Hello,

We run the fibre plant for a group of office and campus buildings. Our distribution frames have SC/APC ports, but much of the older equipment has ST/APC ports. We need a ready-made single-fibre, single-mode patch cord with an SC/APC plug at one end and an ST/APC plug at the other, about 100,000 a year. It is an everyday item, so it has to be cheap.

The ports are fixed. The SC side follows IEC 61754-4, with an opening of 9.0 x 7.4 mm. The ST side follows IEC 61754-2: a 7.0 mm sleeve with two opposed 1.5 mm pins, up to 8.6 mm over their ends and 11 mm from the optical plane. Both end faces are angled at 8 degrees. We need 7.8 to 11.8 N of contact force at each end, and an apex offset within 50 microns.

The cord must reach 1.5 m. Cabinet doors leave 75 mm from the ferrule's tip to where the cable starts to bend, and our guides turn it on a 40 mm radius. People trip on cords, so each end must survive a 100 N pull on the cable. Rooms are indoors, 0 to 50 °C, sometimes damp. The cable must be low-smoke and halogen-free.

Technicians swap cords by hand, without tools and without disturbing the neighbours; unplugging the SC end should take under 30 N. They must see at a glance that the ends are angled. End faces must arrive clean and stay clean in a drawer.

Our assembly partner has the usual connector trade suppliers: plastic and metal moulding, casting, machining, pressing, forming, extrusion, spring winding, plating, laser cutting and fibre polishing.

Regards,
Network purchasing

The designer's answer:

**What the two ports leave open**

The standards fix the mating faces: 2.499 mm ferrules, the SC key and ridges, the ST key and the bayonet pins. What remains is how each ferrule floats on its spring without rolling, how the cable's pull bypasses the glass, and how to make it all cheaply. Besides the 100 N pull on the cable I take a third of it, 33 N, as a sideways tug.

**Keeping an 8 degree face level**

An angled face that rolls about its axis moves its apex sideways. The SC ferrule must slide back against a spring, so its hub needs play, and play lets it roll. The hub has a square head of 3.7 mm in a pocket of 3.76. Where the head sits when mated, the play is 0.07 mm over flats of 3.2, or 1.3 degrees. Lugs on the housing have 0.05 mm a side in the grip's windows, 3.7 mm from the axis, which adds 0.8 degree. With a dome of 8 mm radius, the offset is 8 x sin 8° x 0.037 rad = 41 microns.

A hexagonal head of the same width loses. Its flats are only 2.1 mm, so the same play gives 1.9 degrees even with sharp corners, and the total comes to about 52 microns.

The ST ferrule is pressed into the barrel that carries the key, so it has no such play.

**Spring force and retreat**

The SC spring is 0.5 mm wire, 3.5 mm outside, with 7 active coils. Its rate is 70,000 x 0.5⁴ / (8 x 3³ x 7) = 2.9 N/mm. Fitted 2.8 mm short it gives 8 N, and 9 N once mating pushes the ferrule back 0.4 mm. The hub's stem meets the rear body after 2.0 mm, with the spring at 5.5 mm against about 4.5 solid.

The ST spring, of 0.55 mm wire, has a rate of 1.6 N/mm. It gives 7 N at rest and 9 N with the nut locked 1.3 mm forward.

**Latching and letting go**

The SC adapter's two catches drop behind ridges on the housing, into grooves 0.7 mm deep. A separate grip slides 2.3 mm on the housing. Pulled back, its 30 degree ramps rise 1.05 mm and lift the catches clear; then its front bridges meet the ridges and draw the plug out. Pushed in, the rear ends of its windows carry the lugs along.

On the ST nut a 70 degree twist takes the pins up a ramp and over a crest. The nut then drops back 1.15 mm, which seats the pins in their notches.

A clip behind the nut holds it on the barrel. A stock E-ring would need a groove with a neck of 2.3 mm. With the 1.2 mm fibre passage inside, 33 N at the end of the crimp, 10.5 mm away, would stress that neck to about 310 MPa, and zinc yields near 220. I draw a special clip for a 3.0 mm neck, where the same tug gives about 130 MPa. The groove's square corners raise that; they need a radius, and the peak must be worked out.

**Pull in the yarn, not in the glass**

If the glued fibre took the load, 100 N on a 0.125 mm fibre would be 8,100 MPa, and silica breaks near 5,000. So the cable's aramid yarn is crimped onto a grooved metal tail at each plug. The same sleeve has a narrower step that closes on the jacket.

In the SC plug the tail belongs to a rear body with two barbs, which snap into windows in the housing's arms. They bear on 2 x 2.4 x 0.487 = 2.34 mm², so 100 N plus the spring's 9 N gives 47 MPa; PBT-GF30 breaks near 120. The barbs are hooked by 5 degrees, so the pull draws the arms in. In the ST plug the pull passes through the barrel's shoulder into the nut, at about 49 MPa.

**Leading the fibre past a moving hub**

Between the SC hub's stem and the rear body there is a 2 mm gap at rest, where fibre and glue would run into the spring. A PTFE tube bridges it, pressed into the hub and free in the rear body. The jacket starts 2 mm behind the tail, so the tube can move back with the ferrule.

**Processes, and what they ask of the shapes**

At 100,000 a year, tools pay for themselves on the shaped pieces.

- **SC housing:** injection moulded in PBT-GF30. Its nose would be only 0.35 mm thick over the wide faces, too thin to fill, so it is slotted there.
- **SC grip:** it must spring over the lugs, so it is unfilled. PBT would take up less water, but our moulder does not stock it unfilled; I use PA6 and make the section 8.9 x 7.32 mm dry.
- **Rear body, ST barrel and ST nut:** zinc die castings, plated with copper and nickel. The barrel's seat is reamed after plating.
- **SC hub:** metal injection moulded in stainless steel, with a reamed seat.
- **Crimp sleeves:** cold formed in brass. They must be annealed before crimping.
- **ST clip:** stamped from hard stainless strip.
- **Boots and caps:** moulded in TPE and LDPE. The boots' slots alternate by 90 degrees, so they bend both ways.

Bought parts are the zirconia ferrules, square-ended, and 3.0 mm yellow G.657.A1 cable in a low-smoke, halogen-free jacket. The springs are coiled from stainless wire.

**Order of assembly**

Ferrules are pressed into hub and barrel, and the tube into the hub. Hub and spring go into the SC housing and the rear body snaps in behind. Spring and nut go on the ST barrel, then the clip. Boots and sleeves are threaded on the cable, glue is injected and the fibres are fed in from behind. The yarn is spread, the sleeves are crimped, the glue is cured and the boots are pushed on. The SC grip snaps over the housing before polishing, because the jig holds the plug by the grip's key. Both faces are then ground to 8 degrees, polished, tested and capped.

**Check against the brief**

- **Ports:** the ST sizes are met, with a 7.1 mm bore on the 7.0 sleeve and ways in of 8.8 for pins of 8.6. The SC grip fits dry. Damp, I estimate 8.97 x 7.38 mm, which leaves 0.03 and 0.02. At 50 °C it can grow 0.02 more, before moulding scatter, so it isn't shown to fit hot and damp: it needs a smaller section or unfilled PBT, and a test in a hot, damp room.
- **Contact force:** met by calculation, 9 N at each end against 7.8 to 11.8, if the springs' load holds within 12%.
- **Apex offset:** roll takes 41 of the 50 microns at the SC end if the face is ground with hub and housing in the middle of their play, which leaves 9 for grinding and the parts' tolerances. Ground at one end of the play, it could reach 82, so the jig must centre both. To be tested, at both ends.
- **Reach:** met, with about 1.7 m of cable for the 1.5.
- **Length behind the port:** met, 65 mm of the 75 from tip to boot end on both plugs.
- **Bend:** the cable allows 30 mm radius. Whether the boots hold it to 40 under load is to be tested.
- **100 N pull:** the SC barbs and the ST barrel carry it by calculation; the crimps, the SC housing's ridges and the ST nut's notches are to be tested. The SC sleeve holds only 2.5 mm of jacket, so it relies on the yarn. At the ST end a pull above about 9 N compresses the spring and parts the faces, so the light drops out until the pull stops. Whether that counts as surviving must be asked of the buyer; if not, the ST ferrule must float apart from its barrel.
- **0 to 50 °C:** optical loss over this range is to be tested.
- **Low-smoke cable:** met by the bought cable.
- **Hand swap:** met, no tools. Room beside the neighbours isn't shown; the buyer must give the ports' spacing. The 30 N release is to be tested.
- **Angled ends visible:** met, with a green SC grip and green boots.
- **Clean faces:** to be tested. Caps cover both tips and keep dust off, but they do not seal.
- **Cost:** not costed; to be priced before release.

One more weak spot: the ST nut's front ring is only 0.45 mm thick over the two ways in, and thinner at their lead-ins. The caster must prove that it fills.

design.py (build123d, millimetres) builds the pieces and their assembly, and ends with product, the parts list, where each made piece names the folder of its shop programs. Its other words: bodies: what moves as one, the first standing still; joins: how the copies of a body hold; joints: a tree, each at 0 in the pose drawn; holds_by: the pair that keeps a setting, or hand, or load; flexible: thin and springy; stops: copies that meet at the end of a range; springs: their two ends; cables: drawn only; order: each copy with the way it comes from, and how far; show: about six seconds of the product at work; set: formed after fitting; beside: lies by the product; yearly: how many are made in a year; spec: the ratings, loads, sizes and flows of such a product; turn: leaves its place by turning; tools: tool points with their payload.

FILE: design.py
"""Simplex single-mode patch cord, SC/APC to ST/APC, with two dust caps.

Each piece lies along its own z, from its front face toward the cable (a cap from its mouth); a plug's key points to +y.
"""
from math import cos, radians, sin, tan

from build123d import *


DRAFT, EDGE, FINE_EDGE, GAP = 0.5, 0.2, 0.1, 0.1
SLOPE = tan(radians(DRAFT))
UPWARD = (Align.CENTER, Align.CENTER, Align.MIN)

# Cable and ferrules
JACKET_D, BUFFER_D, FIBRE_D = 3.0, 0.9, 0.125
FERRULE_D, POLISH_ANGLE, DOME_R = 2.499, 8, 8  # IEC 61755-3-2 angled face
SC_FERRULE_L, ST_FERRULE_L, FUNNEL_D = 10.5, 12.7, 1.2
SC_TIP, ST_TIP = (0.55, 0.95), (0.2, 0.35)  # the tip's cone: across, along
SEAT_D = 2.485  # reamed press fit for a ferrule

# Crimp sleeve, the grooved tail that it grips on either plug, and the lip of either boot
TAIL_D, TAIL_L, TAIL_GROOVES, TAIL_PITCH, TAIL_DEPTH = 3.4, 4.0, 3, 1.0, 0.15
SLEEVE_WALL, SLEEVE_L, SLEEVE_CONE, JACKET_GRIP_D = 0.45, 8.5, 0.8, 2.8  # it grips the jacket and leaves the buffer free to slide
SLEEVE_D, SLEEVE_END_D = TAIL_D + 2 * SLEEVE_WALL, JACKET_GRIP_D + 2 * SLEEVE_WALL
LIP_D, LIP_L, LIP_RAMP = 3.7, 1.2, 0.4

# SC housing: mating sizes to IEC 61754-4
SC_FRONT = 2.1  # behind the ferrule's tip
HOUSING_W, HOUSING_H, HOUSING_L = 6.7, 5.5, 20.8
FRONT_CORNERS, REAR_CORNERS, REAR_Z = (1.3, 1.7), (0.6, 0.6), 11.5  # plain and key side: it enters the grip one way only
NOSE_W, NOSE_BORE, FLOOR_CONE = 5.9, 4.8, 0.5  # the cone at the bore's floor backs the ridges
RELIEF_W, RELIEF_L = 2.2, 5.0  # ahead of its closed ring the nose is slotted, where it would be too thin to fill
RIDGE_Z, CATCH_Z, CATCH_L, CATCH_W, CATCH_R = 4.3, 5.3, 2.3, 5.3, 0.25
LUG_Z, LUG_END, LUG_LAND, LUG_H, LUG_W = 9.0, 11.2, 0.8, 0.35, 2.6
WALL_T, WALL_HOLE, POCKET_AF = 1.0, 2.9, 3.76
SLIT_W, SLIT_Z, SNAP_Z, SNAP_R = 2.8, 7.0, 18.7, 0.4
POCKET_Z = CATCH_Z + WALL_T

# SC hub, spring, lead-in tube and rear body
HUB_AF, HUB_R, HUB_HEAD_L, STEM_D, FERRULE_TRAVEL = 3.7, 0.25, 2.7, 2.3, 2.0  # the square head holds the mated face within 1.3 degrees
SC_SPRING = dict(wire=0.5, outer=3.5, active_coils=7, free_length=10.3, fitted_length=7.5)  # 9 N mated
TUBE_D, TUBE_BORE, HUB_BORE, PASSAGE_D = 1.4, 1.1, 1.35, 1.6  # the tube's bore passes the buffer once the hub has closed it
SPIGOT_AF, BARB_H, BARB_W, BARB_Z, BARB_LAND, BARB_HOOK = 3.85, 0.55, 2.4, 0.3, 0.3, 5
FLANGE_D, FLANGE_L, BEAD_L = 5.4, 0.8, 0.6
SNAP_ROOM = 0.3  # between housing and flange, for the arms to drop behind the hooked barbs; the spring takes it up
HUB_L = HUB_HEAD_L + SC_SPRING["fitted_length"] - FERRULE_TRAVEL
HUB_AT = SC_FRONT + POCKET_Z
SC_SPRING_AT = HUB_AT + HUB_HEAD_L
REAR_AT = SC_SPRING_AT + SC_SPRING["fitted_length"]
BARB_END, SPIGOT_L = SC_FRONT + SNAP_Z - REAR_AT, SC_FRONT + HOUSING_L + SNAP_ROOM - REAR_AT
NECK_Z = SPIGOT_L + FLANGE_L
TAIL_Z = NECK_Z + LIP_L + BEAD_L
REAR_L = TAIL_Z + TAIL_L
TUBE_L = REAR_AT + REAR_L - SC_FERRULE_L

# SC grip: section and key to IEC 61754-4; the windows and ramps serve that adapter's catches
GRIP_W, GRIP_H, GRIP_L, GRIP_R, GRIP_LAND, GRIP_PLAY = 8.9, 7.32, 28.0, 0.5, 5.0, 0.05  # dry; damp it grows to 8.97 x 7.38
KEY_W, KEY_H, KEY_Z, KEY_L = 1.7, 0.9, 5.8, 5.5
BRIDGE_L, BRIDGE_W, BRIDGE_T, BRIDGE_BEVEL = 2.0, 6.9, 0.45, (0.2, 0.5)  # the bevel: across, along
LEDGE_W, WINDOW_W, WINDOW_FLARE, CHANNEL_W = 6.8, 4.1, 0.4, 5.6
ENTRY_ANGLE, RELEASE_ANGLE, CREST_END, GRIP_LEAD = 21, 30, 3.5, 1.3
WAIST_Z, WAIST_DEPTH, PAD_Z, PAD_RAMP, PAD_RISE = 13.5, 0.25, 24.9, 1.2, 0.1
GROOVES, GROOVE_Z, GROOVE_PITCH, GROOVE_W, GROOVE_DEPTH = 6, 17.4, 1.15, 0.6, 0.2
GRIP_TRAVEL = RIDGE_Z - BRIDGE_L

# ST barrel: head and key to IEC 61754-2
BARREL_AT, HEAD_D, HEAD_L = 8.0, 5.2, 5.0
ST_KEY_W, ST_KEY_Z, ST_KEY_L, ST_KEY_TOP = 1.0, 0.9, 1.5, 3.35
SHANK_D, NUT_TRAVEL, CLIP_SEAT_D, CLIP_SEAT_L = 3.9, 3.0, 3.0, 0.5
MOUTH_D, MOUTH_L = 1.8, 5.4  # a cone leads the fibre into the passage
ST_SPRING = dict(wire=0.55, outer=5.2, active_coils=5, free_length=12.3, fitted_length=8.0)  # 9 N locked

# ST nut: bore and bayonet slots for the adapter of IEC 61754-2, pins 1.5 across and up to 8.6 over their ends
NUT_AT, NUT_D, NUT_L, NUT_BORE, NUT_EDGE = 10.0, 9.7, 12.0, 7.1, 0.5
RING_L, NUT_NECK_D, RIBS_Z, RIBS, FLUTE_R, FLUTE_DEPTH = 1.3, 8.6, 5.2, 20, 0.45, 0.3  # neck wall over 0.6
NUT_FLANGE_T, NUT_HOLE, PIN_REACH = 1.0, 3.55, 4.4
PIN_SLOT_W, TWIST, NOTCH_Z, CREST_Z, CREST_L, LOCK_TRAVEL = 1.8, 70, 1.55, 2.7, 0.6, 1.3
CLIP_AT = NUT_AT + NUT_L
SHANK_END, CLIP_SEAT_Z = CLIP_AT - NUT_FLANGE_T - NUT_TRAVEL - BARREL_AT, CLIP_AT - BARREL_AT

# ST clip: a stock E-ring for this shaft would leave a neck of 2.3 round the fibre
CLIP_D, CLIP_T, CLIP_BACK, CLIP_R, CLIP_ROOT_R = 6.0, 0.4, 0.5, 0.2, 0.6
CLIP_BORE = CLIP_SEAT_D - GAP  # it grips the groove
CLIP_MOUTH, CLIP_RELIEF = 73, (94, 168)  # degrees from the middle of the mouth

# Boots: (diameter, z) along the outside, and the slots' (z, width); they alternate by 90 degrees
WEB_FRONT, WEB_REAR, BOOT_EDGE = 2.8, 2.0, 0.3
BOOT_BORE, BOOT_GRIP_D = JACKET_D + GAP, SLEEVE_D - GAP  # it hugs the crimp sleeve
SC_BOOT_AT = REAR_AT + NECK_Z
SC_BOOT = [(5.6, 0), (5.6, 8.7), (6.7, 9.0), (4.3, 40.7)]  # a neck that the grip slides over, and a tip wall of 0.6
SC_SLOTS = [(z, 0.6 + 0.05 * i) for i, z in enumerate((10.7, 13.5, 16.3, 19.1, 21.8, 24.4, 26.9, 29.3, 31.3, 33.6, 35.5, 37.6))]
ST_BOOT_AT, CLIP_ROOM = CLIP_AT + 3 * GAP, 0.5
ST_BOOT = [(7.5, 0), (7.1, 11.0), (6.5, 15.5), (4.6, 42.7)]
ST_SLOTS = [(15.3 + 1.8 * i, 0.7) for i in range(14)]
ST_SLEEVE_AT = ST_BOOT_AT + CLIP_ROOM + LIP_L
BARREL_L = ST_SLEEVE_AT + TAIL_L - BARREL_AT
SC_JACKET_AT, ST_JACKET_AT = REAR_AT + REAR_L + FERRULE_TRAVEL, BARREL_AT + BARREL_L + SLEEVE_CONE

# Dust cap
CAP_D, CAP_L, CAP_FLANGE_D, CAP_FLANGE_L, CAP_EDGE = 4.3, 12.0, 6.8, 2.5, 0.9
CAP_BORE, CAP_DEPTH, CAP_GRIP_D, CAP_RIBS, CAP_RIB_R, CAP_RIB_Z = 2.7, 10.0, 2.4, 3, 0.35, 3.0  # ribs in the bore grip a ferrule with 5 N

LEFT, RIGHT, ABOVE = [-1, 0, 0], [1, 0, 0], [0, 0, 1]
TIP_X, CAP_X = 30.3, 24.5
LEAD_X, BEND_R, COIL_Y = 108, 35, 93  # the leads, and the far side of the coil
COIL = [(54.5, 1.5), (56.0, 1.5), (54.0, 1.5), (54.5, 1.5),  # radius and height at each quarter turn, clockwise from the far side
        (51.0, 1.5), (50.0, 1.5), (51.0, 1.5), (51.0, 4.0),
        (51.0, 5.0), (54.5, 4.7), (53.5, 4.5), (54.0, 6.5), (54.5, 7.0)]


def half_section(*points):
    """The face through (diameter, z) points that a round piece is revolved from."""
    with BuildSketch(Plane.XZ) as section:
        Polygon(*[(d / 2, z) for d, z in points], align=None)
    return section.sketch


def both_sides(*points):
    """The faces through (width, z) points, on +x and on -x."""
    with BuildSketch() as sides:
        Polygon(*[(w / 2, z) for w, z in points], align=None)
        mirror(about=Plane.YZ)
    return Plane.XZ * sides.sketch


def tail_outline(z):
    """The (diameter, z) points of a crimp tail that begins at z: grooves for the yarn, and a chamfer on which the sleeve seats."""
    root, groove = TAIL_D - 2 * TAIL_DEPTH, TAIL_PITCH / 2
    points = [(TAIL_D, z)]
    for at in (z + (i + 0.5) * TAIL_PITCH for i in range(TAIL_GROOVES)):
        points += [(TAIL_D, at), (root, at + TAIL_DEPTH), (root, at + groove), (TAIL_D, at + groove + TAIL_DEPTH)]
    return [*points, (TAIL_D, z + TAIL_L - EDGE), (TAIL_D - 2 * EDGE, z + TAIL_L)]


def housing_section(corners, play=0.0):
    """A rectangle with cut corners, whose wide faces have draft from the middle."""
    x, y, (plain, keyed) = HOUSING_W / 2 + play, HOUSING_H / 2 + play, corners
    with BuildSketch() as section:
        Polygon((0, -y), (x - plain, (x - plain) * SLOPE - y), (x, plain - y), (x, y - plain), (x - keyed, y - (x - keyed) * SLOPE), (0, y), align=None)
        mirror(about=Plane.YZ)
    return section.sketch


def make_ferrule(length, tip):
    across, along = tip
    with BuildPart() as ferrule:
        revolve(half_section((FIBRE_D, -along), (FERRULE_D - 4 * across, -along), (FERRULE_D, along), (FERRULE_D, length - EDGE),
                             (FERRULE_D - 2 * EDGE, length), (FUNNEL_D, length), (FIBRE_D, length - FUNNEL_D)), Axis.Z)
        with Locations(Rot(0, POLISH_ANGLE, 0) * Pos(0, 0, DOME_R)):
            Sphere(DOME_R, rotation=(90, 0, 0), mode=Mode.INTERSECT)
    return ferrule.part


def make_sc_ferrule():
    return make_ferrule(SC_FERRULE_L, SC_TIP)


def make_st_ferrule():
    return make_ferrule(ST_FERRULE_L, ST_TIP)


def make_spring(sizes):
    with BuildPart() as spring:
        with BuildSketch():
            Circle(sizes["outer"] / 2)
            Circle(sizes["outer"] / 2 - sizes["wire"], mode=Mode.SUBTRACT)
        extrude(amount=sizes["fitted_length"])
    return spring.part


def make_sc_spring():
    return make_spring(SC_SPRING)


def make_st_spring():
    return make_spring(ST_SPRING)


def make_sc_hub():
    with BuildPart() as hub:
        with BuildSketch():
            RectangleRounded(HUB_AF, HUB_AF, HUB_R)
        extrude(amount=HUB_HEAD_L)
        chamfer(hub.edges().group_by(Axis.Z)[0], EDGE)
        revolve(half_section((0, 0), (STEM_D, 0), (STEM_D, HUB_L - FINE_EDGE), (STEM_D - 2 * FINE_EDGE, HUB_L), (0, HUB_L)), Axis.Z)
        with Locations(Rot(180, 0, 0)):
            CounterBoreHole(HUB_BORE / 2, SEAT_D / 2, SC_FERRULE_L - HUB_AT)
    return hub.part


def make_sc_tube():
    """It leads glue and fibre from the rear body's mouth to the ferrule, past the spring."""
    with BuildPart() as tube:
        with BuildSketch():
            Circle(TUBE_D / 2)
            Circle(TUBE_BORE / 2, mode=Mode.SUBTRACT)
        extrude(amount=TUBE_L)
    return tube.part


def rear_body_bore():
    """The passage for the lead-in tube, with draft from its middle."""
    mouth = PASSAGE_D + 2 * REAR_L * SLOPE
    with BuildPart() as bore:
        revolve(half_section((0, 0), (mouth, 0), (PASSAGE_D, REAR_L / 2), (mouth, REAR_L), (0, REAR_L)), Axis.Z)
    return bore.part


def make_sc_rear_body():
    bead, top, hook = NECK_Z + LIP_L, SPIGOT_AF + 2 * BARB_H, BARB_H * tan(radians(BARB_HOOK))
    with BuildPart() as body:
        # the square spigot keeps a twist of the cable from the fibre
        with BuildSketch():
            RectangleRounded(SPIGOT_AF, SPIGOT_AF, 2 * HUB_R)
        extrude(amount=SPIGOT_L)
        chamfer(body.edges().group_by(Axis.Z)[0], EDGE)
        revolve(half_section((0, SPIGOT_L), (FLANGE_D, SPIGOT_L), (FLANGE_D, NECK_Z), (LIP_D, NECK_Z), (LIP_D, bead), (SLEEVE_D, bead),
                             (SLEEVE_D, TAIL_Z), *tail_outline(TAIL_Z), (0, REAR_L)), Axis.Z)
        # two barbs, hooked so that a pull draws the housing's arms in
        extrude(both_sides((SPIGOT_AF, BARB_Z), (top, BARB_END - BARB_LAND), (top, BARB_END + hook), (SPIGOT_AF, BARB_END)), BARB_W / 2, both=True)
        add(rear_body_bore(), mode=Mode.SUBTRACT)
    return body.part


def housing_bore():
    """The room for the adapter's sleeve, the ferrule, the hub and the rear body, with the slots through the wide faces."""
    end = SLIT_W / 2 + (HOUSING_L - SLIT_Z) * SLOPE
    with BuildPart() as bore:
        revolve(half_section((0, 0), (NOSE_BORE, 0), (NOSE_BORE, CATCH_Z - FLOOR_CONE), (NOSE_BORE - 2 * FLOOR_CONE, CATCH_Z),
                             (WALL_HOLE, CATCH_Z), (WALL_HOLE, POCKET_Z), (0, POCKET_Z)), Axis.Z)
        with BuildSketch(Plane.XY.offset(POCKET_Z)):
            RectangleRounded(POCKET_AF, POCKET_AF, HUB_R - FINE_EDGE)
        extrude(amount=HOUSING_L - POCKET_Z, taper=-DRAFT)
        # the nose's reliefs, and the round-ended slit between the two arms
        with BuildSketch(Plane.XZ) as reliefs:
            Rectangle(RELIEF_W, RELIEF_L, align=(Align.CENTER, Align.MIN))
            fillet(reliefs.vertices().group_by(Axis.Y)[-1], 2 * EDGE)
        with BuildSketch(Plane.XZ) as slit:
            Polygon((-SLIT_W / 2, SLIT_Z), (SLIT_W / 2, SLIT_Z), (end, HOUSING_L), (-end, HOUSING_L), align=None)
            fillet(slit.vertices().group_by(Axis.Y)[0], SLIT_W / 2 - GAP)
        extrude(amount=HOUSING_H / 2, both=True)
    return bore.part


def make_sc_housing():
    top = HOUSING_W + 2 * LUG_H
    with BuildPart() as housing:
        extrude(housing_section(FRONT_CORNERS), REAR_Z, dir=(0, 0, 1))
        extrude(Pos(0, 0, REAR_Z) * housing_section(REAR_CORNERS), HOUSING_L - REAR_Z, dir=(0, 0, 1))
        # nose, and the grooves for the adapter's catches, rounded at the ridges' roots
        extrude(both_sides((NOSE_W, 0), (top, 0), (top, RIDGE_Z), (NOSE_W, RIDGE_Z)), HOUSING_H, both=True, mode=Mode.SUBTRACT)
        with BuildSketch(Plane.XZ) as grooves:
            Polygon((CATCH_W / 2, CATCH_Z), (HOUSING_W / 2, CATCH_Z), (HOUSING_W / 2, LUG_Z), (CATCH_W / 2, CATCH_Z + CATCH_L), align=None)
            fillet(grooves.vertices().group_by(Axis.X)[0], CATCH_R)
            mirror(about=Plane.YZ)
        extrude(amount=HOUSING_H, both=True, mode=Mode.SUBTRACT)
        # lugs that snap into the grip
        extrude(both_sides((HOUSING_W, LUG_Z), (top, LUG_END - LUG_LAND), (top, LUG_END), (HOUSING_W, LUG_END)), LUG_W / 2, both=True)
        add(housing_bore(), mode=Mode.SUBTRACT)
        # a window in each arm, which springs over a barb of the rear body
        with BuildSketch(Plane.YZ.offset(SPIGOT_AF / 2)):
            with Locations((0, SNAP_Z)):
                RectangleRounded(BARB_W + 2 * SNAP_R, BARB_END - BARB_Z, SNAP_R, align=(Align.CENTER, Align.MAX))
        window = extrude(amount=HOUSING_W / 2, taper=-BARB_HOOK, mode=Mode.PRIVATE)
        add([window, window.rotate(Axis.Z, 180)], mode=Mode.SUBTRACT)
    return housing.part


def grip_section(height):
    """A rounded rectangle whose wide faces have draft on either side of a flat land."""
    x, y, land = GRIP_W / 2, height / 2, GRIP_LAND / 2
    edge = y - (x - land) * SLOPE
    with BuildSketch() as section:
        Polygon((x, edge), (land, y), (-land, y), (-x, edge), (-x, -edge), (-land, -y), (land, -y), (x, -edge), align=None)
        fillet([v for v in section.vertices() if abs(v.X) > x - GAP], GRIP_R)
    return section.sketch


def grip_bore():
    """The room for the housing: tightest at the lugs, and narrower under the two bridges."""
    with BuildPart() as bore:
        extrude(Pos(0, 0, LUG_Z) * housing_section(FRONT_CORNERS, GRIP_PLAY), LUG_Z, dir=(0, 0, -1), taper=-DRAFT)
        Box(BRIDGE_W - 2 * BRIDGE_T, GRIP_H, LUG_Z, align=UPWARD, mode=Mode.INTERSECT)
        extrude(Pos(0, 0, LUG_Z) * housing_section(REAR_CORNERS, GRIP_PLAY), GRIP_L - LUG_Z, dir=(0, 0, 1), taper=-DRAFT)
    return bore.part


def make_sc_grip():
    x, y, waist = GRIP_W / 2, GRIP_H / 2, GRIP_W - 2 * WAIST_DEPTH
    entry, release = (x - BRIDGE_W / 2) / tan(radians(ENTRY_ANGLE)), (x - LEDGE_W / 2) / tan(radians(RELEASE_ANGLE))
    with BuildPart() as grip:
        extrude(grip_section(GRIP_H), GRIP_L, dir=(0, 0, 1))
        # rear pad, lead-in and waist
        extrude(Pos(0, 0, PAD_Z) * grip_section(GRIP_H + 2 * PAD_RISE), GRIP_L - PAD_Z, dir=(0, 0, 1))
        extrude(both_sides((BRIDGE_W, 0), (GRIP_W, 0), (GRIP_W, GRIP_LEAD)), y, both=True, mode=Mode.SUBTRACT)
        extrude(both_sides((GRIP_W, WAIST_Z), (GRIP_W, PAD_Z), (waist, PAD_Z - PAD_RAMP), (waist, GROOVE_Z - GROOVE_W)),
                y, both=True, mode=Mode.SUBTRACT)
        # finger grooves, on the waist and on the wide faces
        for z in (GROOVE_Z + i * GROOVE_PITCH for i in range(GROOVES)):
            for width, depth, turn in ((waist, GROOVE_DEPTH, 0), (GRIP_H, GROOVE_DEPTH / 2, 90)):
                vee = both_sides((width, z - GROOVE_W / 2), (width, z + GROOVE_W / 2), (width - 2 * depth, z))
                extrude(vee.rotate(Axis.Z, turn), x, both=True, mode=Mode.SUBTRACT)
        # ramps that spread the adapter's catches going in, and lift them when the grip is pulled
        extrude(both_sides((BRIDGE_W, 0), (GRIP_W, 0), (GRIP_W, entry)), CHANNEL_W / 2, both=True, mode=Mode.SUBTRACT)
        extrude(both_sides((GRIP_W, CREST_END), (GRIP_W, LUG_Z), (LEDGE_W, LUG_Z), (LEDGE_W, CREST_END + release)),
                CHANNEL_W / 2, both=True, mode=Mode.SUBTRACT)
        # bridges, bevelled behind so that the catches slide off them, and windows
        across, along = BRIDGE_BEVEL
        extrude(both_sides((BRIDGE_W, 0), (GRIP_W, 0), (GRIP_W, LUG_Z), (NOSE_BORE / 2, LUG_Z), (NOSE_BORE / 2, BRIDGE_L),
                           (BRIDGE_W - 2 * across, BRIDGE_L), (BRIDGE_W, BRIDGE_L - along)), WINDOW_W / 2, both=True, mode=Mode.SUBTRACT)
        # narrow windows with flared mouths, in which the lugs keep the housing from rolling
        guide = LUG_W + 2 * GRIP_PLAY
        extrude(both_sides((0, LUG_Z), (guide + 2 * WINDOW_FLARE, LUG_Z), (guide, LUG_Z + 2 * WINDOW_FLARE), (guide, LUG_END), (0, LUG_END)).rotate(Axis.Z, 90),
                x, both=True, mode=Mode.SUBTRACT)
        # key
        with BuildSketch(Plane.XZ) as key:
            with Locations((0, KEY_Z + KEY_L / 2)):
                Rectangle(KEY_W, KEY_L)
            fillet(key.vertices().group_by(Axis.Y)[0], KEY_W / 2 - GAP)
        extrude(amount=-(y + KEY_H))
        add(grip_bore(), mode=Mode.SUBTRACT)
    return grip.part


def make_st_barrel():
    seat, groove_end = ST_FERRULE_L - BARREL_AT, CLIP_SEAT_Z + CLIP_SEAT_L
    with BuildPart() as barrel:
        revolve(half_section(
            (0, 0), (HEAD_D - 2 * EDGE, 0), (HEAD_D, EDGE), (HEAD_D, HEAD_L), (SHANK_D, HEAD_L), (SHANK_D, SHANK_END), (TAIL_D, SHANK_END),
            (TAIL_D, CLIP_SEAT_Z), (CLIP_SEAT_D, CLIP_SEAT_Z), (CLIP_SEAT_D, groove_end), (TAIL_D, groove_end), *tail_outline(BARREL_L - TAIL_L),
            (MOUTH_D, BARREL_L), (FUNNEL_D, BARREL_L - MOUTH_L), (0, BARREL_L - MOUTH_L)), Axis.Z)
        # key
        with BuildSketch(Plane.XY.offset(ST_KEY_Z)):
            Circle(ST_KEY_TOP)
            Rectangle(ST_KEY_W, ST_KEY_TOP, align=(Align.CENTER, Align.MIN), mode=Mode.INTERSECT)
        extrude(amount=ST_KEY_L)
        # the ferrule's seat, and a passage that runs into its funnel without a step
        with Locations(Rot(180, 0, 0)):
            CounterBoreHole(FUNNEL_D / 2, SEAT_D / 2, seat)
    return barrel.part

def nut_bore():
    """The room for the adapter and the spring, with the pins' two ways in under the front ring, each with a lead-in."""
    floor = NUT_L - NUT_FLANGE_T
    with BuildPart() as bore:
        revolve(half_section((0, 0), (2 * (PIN_REACH + EDGE), 0), (2 * PIN_REACH, EDGE), (2 * PIN_REACH, RING_L), (0, RING_L)), Axis.Z)
        extrude(both_sides((0, 0), (PIN_SLOT_W + 2 * EDGE, 0), (PIN_SLOT_W, EDGE), (PIN_SLOT_W, RING_L), (0, RING_L)).rotate(Axis.Z, 90 - TWIST / 2),
                NUT_D, both=True, mode=Mode.INTERSECT)
        revolve(half_section((0, 0), (NUT_BORE + 2 * floor * SLOPE, 0), (NUT_BORE, floor), (NUT_HOLE, floor), (NUT_HOLE, NUT_L), (0, NUT_L)), Axis.Z)
    return bore.part


def make_st_nut():
    middle = (NUT_BORE + NUT_NECK_D) / 4 * sin(radians(TWIST / 2))
    near, far = middle - PIN_SLOT_W / 2, middle + PIN_SLOT_W / 2
    rear_d = NUT_D - 2 * (NUT_L - RIBS_Z) * SLOPE
    with BuildPart() as nut:
        revolve(half_section(
            (0, 0), (NUT_D - 2 * RING_L * SLOPE, 0), (NUT_D, RING_L), (NUT_NECK_D, RING_L), (NUT_NECK_D, RIBS_Z), (NUT_D, RIBS_Z),
            (rear_d, NUT_L - NUT_EDGE), (rear_d - 2 * NUT_EDGE, NUT_L), (0, NUT_L)), Axis.Z)
        # flutes between the ribs
        with BuildSketch(Plane.XY.offset(RIBS_Z)):
            with PolarLocations(NUT_D / 2 + FLUTE_R - FLUTE_DEPTH, RIBS, start_angle=180 / RIBS):
                Circle(FLUTE_R)
        extrude(amount=NUT_L - RIBS_Z, taper=-DRAFT, mode=Mode.SUBTRACT)
        # bayonet slots: way in, ramp, crest and notch; it locks clockwise
        with BuildSketch(Plane.YZ, mode=Mode.PRIVATE) as slot:
            Polygon((far, RING_L), (far, CREST_Z), (near, RIBS_Z), (-far, RIBS_Z), (-far, NOTCH_Z), (-near, NOTCH_Z),
                    (-near, CREST_Z), (CREST_L - near, CREST_Z), (near, RING_L), align=None)
            fillet([v for v in slot.vertices() if abs(v.Y - NOTCH_Z) < 0.01], PIN_SLOT_W / 2 - GAP)
        for turn in (0, 180):
            extrude(slot.sketch.rotate(Axis.Z, turn), NUT_D, dir=(-cos(radians(turn)), 0, 0), mode=Mode.SUBTRACT)
        add(nut_bore(), mode=Mode.SUBTRACT)
    return nut.part


def make_st_clip():
    """An E-ring: a flared mouth and two reliefs leave three prongs on a springy back."""
    with BuildPart() as clip:
        with BuildSketch() as outline:
            Circle(CLIP_D / 2)
            Circle(CLIP_BORE / 2, mode=Mode.SUBTRACT)
            with BuildSketch(mode=Mode.SUBTRACT) as reliefs:
                Polygon((0, 0), *[Vector(CLIP_D, 0).rotate(Axis.Z, a) for a in CLIP_RELIEF], align=None)
                mirror(about=Plane.XZ)
                Circle(CLIP_D / 2 - CLIP_BACK, mode=Mode.INTERSECT)
                fillet([v for v in reliefs.vertices() if abs(v.Y) > GAP], CLIP_ROOT_R)
            jaw = Vector(CLIP_BORE / 2, 0).rotate(Axis.Z, CLIP_MOUTH)
            Polygon((0, 0), (jaw.X, -jaw.Y), (CLIP_D / 2, -TAIL_D / 2), (CLIP_D / 2, TAIL_D / 2), jaw, align=None, mode=Mode.SUBTRACT)
            fillet([v for v in outline.vertices() if not CLIP_BORE / 2 + GAP < Vector(v).length < CLIP_D / 2 - GAP], CLIP_R)
        extrude(amount=CLIP_T)
    return clip.part


def make_crimp_sleeve():
    """As crimped: the wide step on the tail and the yarn, the narrow one on the jacket. The cone inside seats on the tail's chamfer."""
    seat = TAIL_L - EDGE
    with BuildPart() as sleeve:
        revolve(half_section((TAIL_D, 0), (SLEEVE_D, 0), (SLEEVE_D, TAIL_L), (SLEEVE_END_D, TAIL_L + SLEEVE_CONE), (SLEEVE_END_D, SLEEVE_L),
                             (JACKET_GRIP_D, SLEEVE_L), (JACKET_GRIP_D, seat + (TAIL_D - JACKET_GRIP_D) / 2), (TAIL_D, seat)), Axis.Z)
    return sleeve.part


def boot_bore(lip_z, sleeve_z, length):
    """The lip, with a ramp on either side, the room for the crimp sleeve, and the cable's bore."""
    lip_end, cone, end = lip_z + LIP_L, sleeve_z + TAIL_L, sleeve_z + SLEEVE_L + GAP
    with BuildPart() as bore:
        revolve(half_section(
            (0, lip_z), (BOOT_GRIP_D, lip_z), (LIP_D, lip_z + LIP_RAMP), (LIP_D, lip_end - LIP_RAMP), (BOOT_GRIP_D, lip_end), (BOOT_GRIP_D, cone),
            (SLEEVE_END_D, cone + SLEEVE_CONE), (SLEEVE_END_D, end), (BOOT_BORE, end + EDGE), (BOOT_BORE, length), (0, length)), Axis.Z)
        if lip_z:
            Cylinder(CLIP_D / 2 + GAP, lip_z, align=UPWARD)
    return bore.part


def sc_boot_bore():
    return boot_bore(0, LIP_L + BEAD_L, SC_BOOT[-1][1])


def st_boot_bore():
    return boot_bore(CLIP_ROOM, CLIP_ROOM + LIP_L, ST_BOOT[-1][1])


def make_boot(outside, slots, first_turn, bore):
    widest = max(d for d, z in outside)
    with BuildPart() as boot:
        revolve(half_section((0, 0), *outside, (0, outside[-1][1])), Axis.Z)
        fillet(boot.edges().sort_by(Axis.Z)[-1], BOOT_EDGE)
        for i, (z, width) in enumerate(slots):
            web = WEB_FRONT + (WEB_REAR - WEB_FRONT) * i / (len(slots) - 1)
            with Locations((0, 0, z)), PolarLocations(web / 2, 2, start_angle=first_turn + 90 * i):
                Box(widest, widest, width, align=(Align.MIN, Align.CENTER, Align.CENTER), mode=Mode.SUBTRACT)
        add(bore, mode=Mode.SUBTRACT)
    return boot.part


def make_sc_boot():
    return make_boot(SC_BOOT, SC_SLOTS, 90, sc_boot_bore())


def make_st_boot():
    return make_boot(ST_BOOT, ST_SLOTS, 0, st_boot_bore())


def cap_bore():
    """The room for a ferrule, between ribs whose ends are rounded to lead it in."""
    with BuildPart() as bore:
        revolve(half_section((0, 0), (CAP_BORE + 2 * FINE_EDGE, 0), (CAP_BORE, EDGE), (CAP_BORE, CAP_DEPTH), (0, CAP_DEPTH)), Axis.Z)
        with Locations((0, 0, CAP_RIB_Z)), PolarLocations(CAP_GRIP_D / 2 + CAP_RIB_R, CAP_RIBS, start_angle=90):
            Cylinder(CAP_RIB_R, CAP_DEPTH, align=UPWARD, mode=Mode.SUBTRACT)
            Sphere(CAP_RIB_R, mode=Mode.SUBTRACT)
    return bore.part


def make_dust_cap():
    shank = CAP_L - CAP_FLANGE_L
    with BuildPart() as cap:
        revolve(half_section((0, 0), (CAP_D, 0), (CAP_D + 2 * shank * SLOPE, shank), (CAP_FLANGE_D, shank), (CAP_FLANGE_D, CAP_L), (0, CAP_L)), Axis.Z)
        fillet(cap.edges().filter_by(GeomType.CIRCLE).sort_by(Axis.Z)[-1], CAP_EDGE)
        add(cap_bore(), mode=Mode.SUBTRACT)
    return cap.part


def sc(z):
    """The place z behind the SC ferrule's tip."""
    return Location((-TIP_X - z, 0, GRIP_W / 2), (0, -90, 0))


def st(z):
    """The place z behind the ST ferrule's tip."""
    return Location((TIP_X + z, 0, NUT_D / 2), (0, 90, 0))


def cord_path():
    """Points and headings of the jacket: out of one crimp sleeve, three times round the coil, and into the other."""
    low, side, far = JACKET_D / 2, LEAD_X + BEND_R, COIL_Y + COIL[0][0]
    turns = [(Vector(0, r, z).rotate(Axis.Z, -90 * i) + (0, COIL_Y), Vector(1, 0).rotate(Axis.Z, -90 * i)) for i, (r, z) in enumerate(COIL)]
    stations = [
        (sc(SC_JACKET_AT).position, LEFT), ((-LEAD_X, 0, GRIP_W / 2), LEFT),
        ((-side, BEND_R, low), (0, 1, 0)), ((-side, far - BEND_R, low), (0, 1, 0)), ((-LEAD_X, far, low), RIGHT),
        *turns,
        ((LEAD_X, far, low), RIGHT), ((side, far - BEND_R, low), (0, -1, 0)), ((side, BEND_R, low), (0, -1, 0)),
        ((LEAD_X, 0, NUT_D / 2), LEFT), (st(ST_JACKET_AT).position, LEFT)]
    return [["cord", list(point), list(way)] for point, way in stations]


if __name__ == "__main__":
    sleeve, cap = make_crimp_sleeve(), make_dust_cap()
    assembly = Compound(children=[
        sc(SC_FRONT) * make_sc_housing(),  # SC housing-1
        sc(0) * make_sc_ferrule(),  # SC ferrule-1
        sc(HUB_AT) * make_sc_hub(),  # SC hub-1
        sc(SC_FERRULE_L) * make_sc_tube(),  # SC tube-1
        sc(SC_SPRING_AT) * make_sc_spring(),  # SC spring-1
        sc(REAR_AT) * make_sc_rear_body(),  # SC rear body-1
        sc(REAR_AT + TAIL_Z) * sleeve,  # Crimp sleeve-1
        sc(SC_BOOT_AT) * make_sc_boot(),  # SC boot-1
        sc(SC_FRONT) * make_sc_grip(),  # SC grip-1
        st(BARREL_AT) * make_st_barrel(),  # ST barrel-1
        st(0) * make_st_ferrule(),  # ST ferrule-1
        st(BARREL_AT + HEAD_L) * make_st_spring(),  # ST spring-1
        st(NUT_AT) * make_st_nut(),  # ST nut-1
        st(CLIP_AT) * make_st_clip(),  # ST clip-1
        st(ST_SLEEVE_AT) * sleeve,  # Crimp sleeve-2
        st(ST_BOOT_AT) * make_st_boot(),  # ST boot-1
        Location((-CAP_X, 0, CAP_FLANGE_D / 2), (0, 90, 0)) * cap,  # Dust cap-1
        Location((CAP_X, 0, CAP_FLANGE_D / 2), (0, -90, 0)) * cap,  # Dust cap-2
    ])

product = {
    "name": "Simplex single-mode patch cord, SC/APC to ST/APC",
    "yearly": 100000,
    "pieces": {
        # The ferrules are bought square-ended and pressed in at any turn. With the fibre glued in, each face is ground to its angle and polished
        # in a jig that holds the finished plug by its key; that is no step here, and the ferrules are drawn as ground
        "SC ferrule": {"bought": "zirconia ferrule 2.499 x 10.5, bore 0.125, square-ended", "material": "zirconia ceramic", "finish": "white ceramic", "grams": 0.3},
        "ST ferrule": {"bought": "zirconia ferrule 2.499 x 12.7, bore 0.125, square-ended", "material": "zirconia ceramic", "finish": "white ceramic", "grams": 0.37},
        "SC housing": {"folder": "sc_housing", "material": "PBT-GF30 V0", "finish": "#f0f0f2 plastic"},
        "SC hub": {"folder": "sc_hub", "material": "stainless steel 304", "finish": "stainless steel"},
        "SC tube": {"folder": "sc_tube", "material": "PTFE", "finish": "white plastic"},
        "SC spring": {"folder": "sc_spring", "material": "stainless steel 304", "finish": "stainless steel"},
        "SC rear body": {"folder": "sc_rear_body", "material": "zinc", "finish": "nickel"},
        # The grip springs over the lugs, so it is unfilled. Its section and its tool are sized for this PA6; the shop lacks the more usual PBT
        "SC grip": {"folder": "sc_grip", "material": "PA6 V0", "finish": "#4cb04c plastic"},
        "SC boot": {"folder": "sc_boot", "material": "TPE", "finish": "#45ad3c plastic"},
        "ST barrel": {"folder": "st_barrel", "material": "zinc", "finish": "nickel"},
        "ST spring": {"folder": "st_spring", "material": "stainless steel 304", "finish": "stainless steel"},
        "ST nut": {"folder": "st_nut", "material": "zinc", "finish": "nickel"},
        "ST clip": {"folder": "st_clip", "material": "stainless spring steel 301", "finish": "stainless steel", "flexible": True},
        "ST boot": {"folder": "st_boot", "material": "TPE", "finish": "#5cc653 plastic"},
        # The sleeve is annealed between forming and crimping, which is no step here
        "Crimp sleeve": {"folder": "crimp_sleeve", "material": "brass C260", "finish": "brass", "set": True},
        "Dust cap": {"folder": "dust_cap", "material": "LDPE", "finish": "#ececec plastic"},
    },
    "bodies": {"cord": ["SC housing-1", "ST barrel-1"], "SC ferrule": ["SC ferrule-1", "SC hub-1", "SC tube-1"], "SC grip": ["SC grip-1"], "ST nut": ["ST nut-1"]},
    # The grip snaps over the lugs and then slides; the crimps also hold the yarn, which is not drawn, and the jacket
    "joins": [
        ["SC ferrule-1", "SC hub-1", "press"], ["SC tube-1", "SC hub-1", "press"],
        ["SC rear body-1", "SC housing-1", "snap"], ["SC grip-1", "SC housing-1", "snap"],
        ["Crimp sleeve-1", "SC rear body-1", "crimp"], ["SC boot-1", "SC rear body-1", "snap"],
        ["ST ferrule-1", "ST barrel-1", "press"], ["ST clip-1", "ST barrel-1", "snap"],
        ["Crimp sleeve-2", "ST barrel-1", "crimp"], ["ST boot-1", "Crimp sleeve-2", "snap"],
    ],
    "joints": [
        {"name": "ferrule", "type": "slide", "on": "cord", "moves": "SC ferrule", "at": list(sc(HUB_AT).position), "axis": LEFT, "range": [0, FERRULE_TRAVEL]},
        {"name": "release", "type": "slide", "on": "cord", "moves": "SC grip", "at": list(sc(SC_FRONT).position), "axis": LEFT, "range": [0, GRIP_TRAVEL], "holds_by": "hand"},
        # Out of its adapter the nut turns without end
        {"name": "bayonet", "type": "turn-slide", "on": "cord", "moves": "ST nut", "at": list(st(CLIP_AT).position), "axis": LEFT, "range": {"slide": [0, NUT_TRAVEL], "turn": [-180, 180]}},
    ],
    "stops": [
        {"joint": "ferrule", "at": 0, "between": ["SC hub-1", "SC housing-1"]},
        {"joint": "ferrule", "at": FERRULE_TRAVEL, "between": ["SC hub-1", "SC rear body-1"]},
        {"joint": "release", "at": 0, "between": ["SC grip-1", "SC housing-1"]},
        {"joint": "release", "at": GRIP_TRAVEL, "between": ["SC grip-1", "SC housing-1"]},
        {"joint": "bayonet.slide", "at": 0, "between": ["ST nut-1", "ST clip-1"]},
        {"joint": "bayonet.slide", "at": NUT_TRAVEL, "between": ["ST nut-1", "ST barrel-1"]},
    ],
    "springs": [
        {"copy": "SC spring-1", "from": ["SC ferrule", list(sc(SC_SPRING_AT).position)], "to": ["cord", list(sc(REAR_AT).position)]},
        {"copy": "ST spring-1", "from": ["cord", list(st(BARREL_AT + HEAD_L).position)], "to": ["ST nut", list(st(CLIP_AT - NUT_FLANGE_T).position)]},
    ],
    "cables": [  # bought simplex cable, G.657.A1 in an LSZH jacket; its buffered and bare fibre run on into each ferrule, glued there
        {"d": JACKET_D, "finish": "#f5d816 plastic", "through": cord_path()},
        {"d": BUFFER_D, "finish": "white plastic", "through": [["SC ferrule", list(sc(SC_FERRULE_L).position), LEFT], ["cord", list(sc(SC_JACKET_AT).position), LEFT]]},
        {"d": BUFFER_D, "finish": "white plastic", "through": [["cord", list(st(ST_FERRULE_L).position), RIGHT], ["cord", list(st(ST_JACKET_AT).position), RIGHT]]},
        {"d": FIBRE_D, "finish": "clear", "through": [["SC ferrule", list(sc(z).position), LEFT] for z in (0, SC_FERRULE_L)]},
        {"d": FIBRE_D, "finish": "clear", "through": [["cord", list(st(z).position), RIGHT] for z in (0, ST_FERRULE_L)]},
    ],
    "order": [  # each plug is built without the cable; the fibre is then fed in from behind, and sleeve and boot slide up from the jacket
        {"put": ["SC housing-1"]},
        {"group": "SC tip", "steps": [{"put": ["SC hub-1"]}, {"put": ["SC ferrule-1"], "from": RIGHT, "travel": 5}, {"put": ["SC tube-1"], "from": LEFT, "travel": 8}]},
        {"put": ["@SC tip"], "from": LEFT, "travel": 25},
        {"put": ["SC spring-1"], "from": LEFT, "travel": 20},
        {"put": ["SC rear body-1"], "from": LEFT, "travel": 14},
        {"put": ["Crimp sleeve-1"], "from": LEFT, "travel": 8},
        {"put": ["SC boot-1"], "from": LEFT, "travel": 14},
        {"put": ["SC grip-1"], "from": RIGHT, "travel": 32},
        {"put": ["ST barrel-1"], "from": ABOVE, "travel": 15},
        {"put": ["ST ferrule-1"], "from": LEFT, "travel": 8},
        {"put": ["ST spring-1"], "from": RIGHT, "travel": 20},
        {"put": ["ST nut-1"], "from": RIGHT, "travel": 22},
        {"put": ["ST clip-1"], "from": ABOVE, "travel": 8},
        {"put": ["Crimp sleeve-2"], "from": RIGHT, "travel": 8},
        {"put": ["ST boot-1"], "from": RIGHT, "travel": 14},
        {"put": ["Dust cap-1", "Dust cap-2"], "from": ABOVE, "travel": 15},
    ],
    "show": [
        {"move": {"ferrule": FERRULE_TRAVEL}, "seconds": 0.7},
        {"move": {"bayonet.slide": NUT_TRAVEL, "bayonet.turn": TWIST}, "seconds": 1.2},
        {"move": {"bayonet.slide": LOCK_TRAVEL}, "seconds": 0.6},
        {"move": {"release": GRIP_TRAVEL, "ferrule": 0}, "seconds": 1},
        {"move": {"release": 0, "bayonet.slide": NUT_TRAVEL}, "seconds": 0.8},
        {"move": {"bayonet.slide": 0, "bayonet.turn": 0}, "seconds": 1.2},
    ],
    "beside": ["Dust cap-1", "Dust cap-2"],
    "spec": {
        "mates": [["SC grip-1", "SC plug, IEC 61754-4"], ["ST nut-1", "ST plug, IEC 61754-2"]],
        # This is the SC end; the ST end comes off by a push, a twist and a pull the other way
        "swap": {"pull": LEFT, "grip": "SC grip-1", "release": "release", "tools": False},
        "loads": [{"on": "Crimp sleeve-1", "newtons": 100, "way": LEFT}, {"on": "Crimp sleeve-2", "newtons": 100, "way": RIGHT}],
        "ip": 20,
    },
}
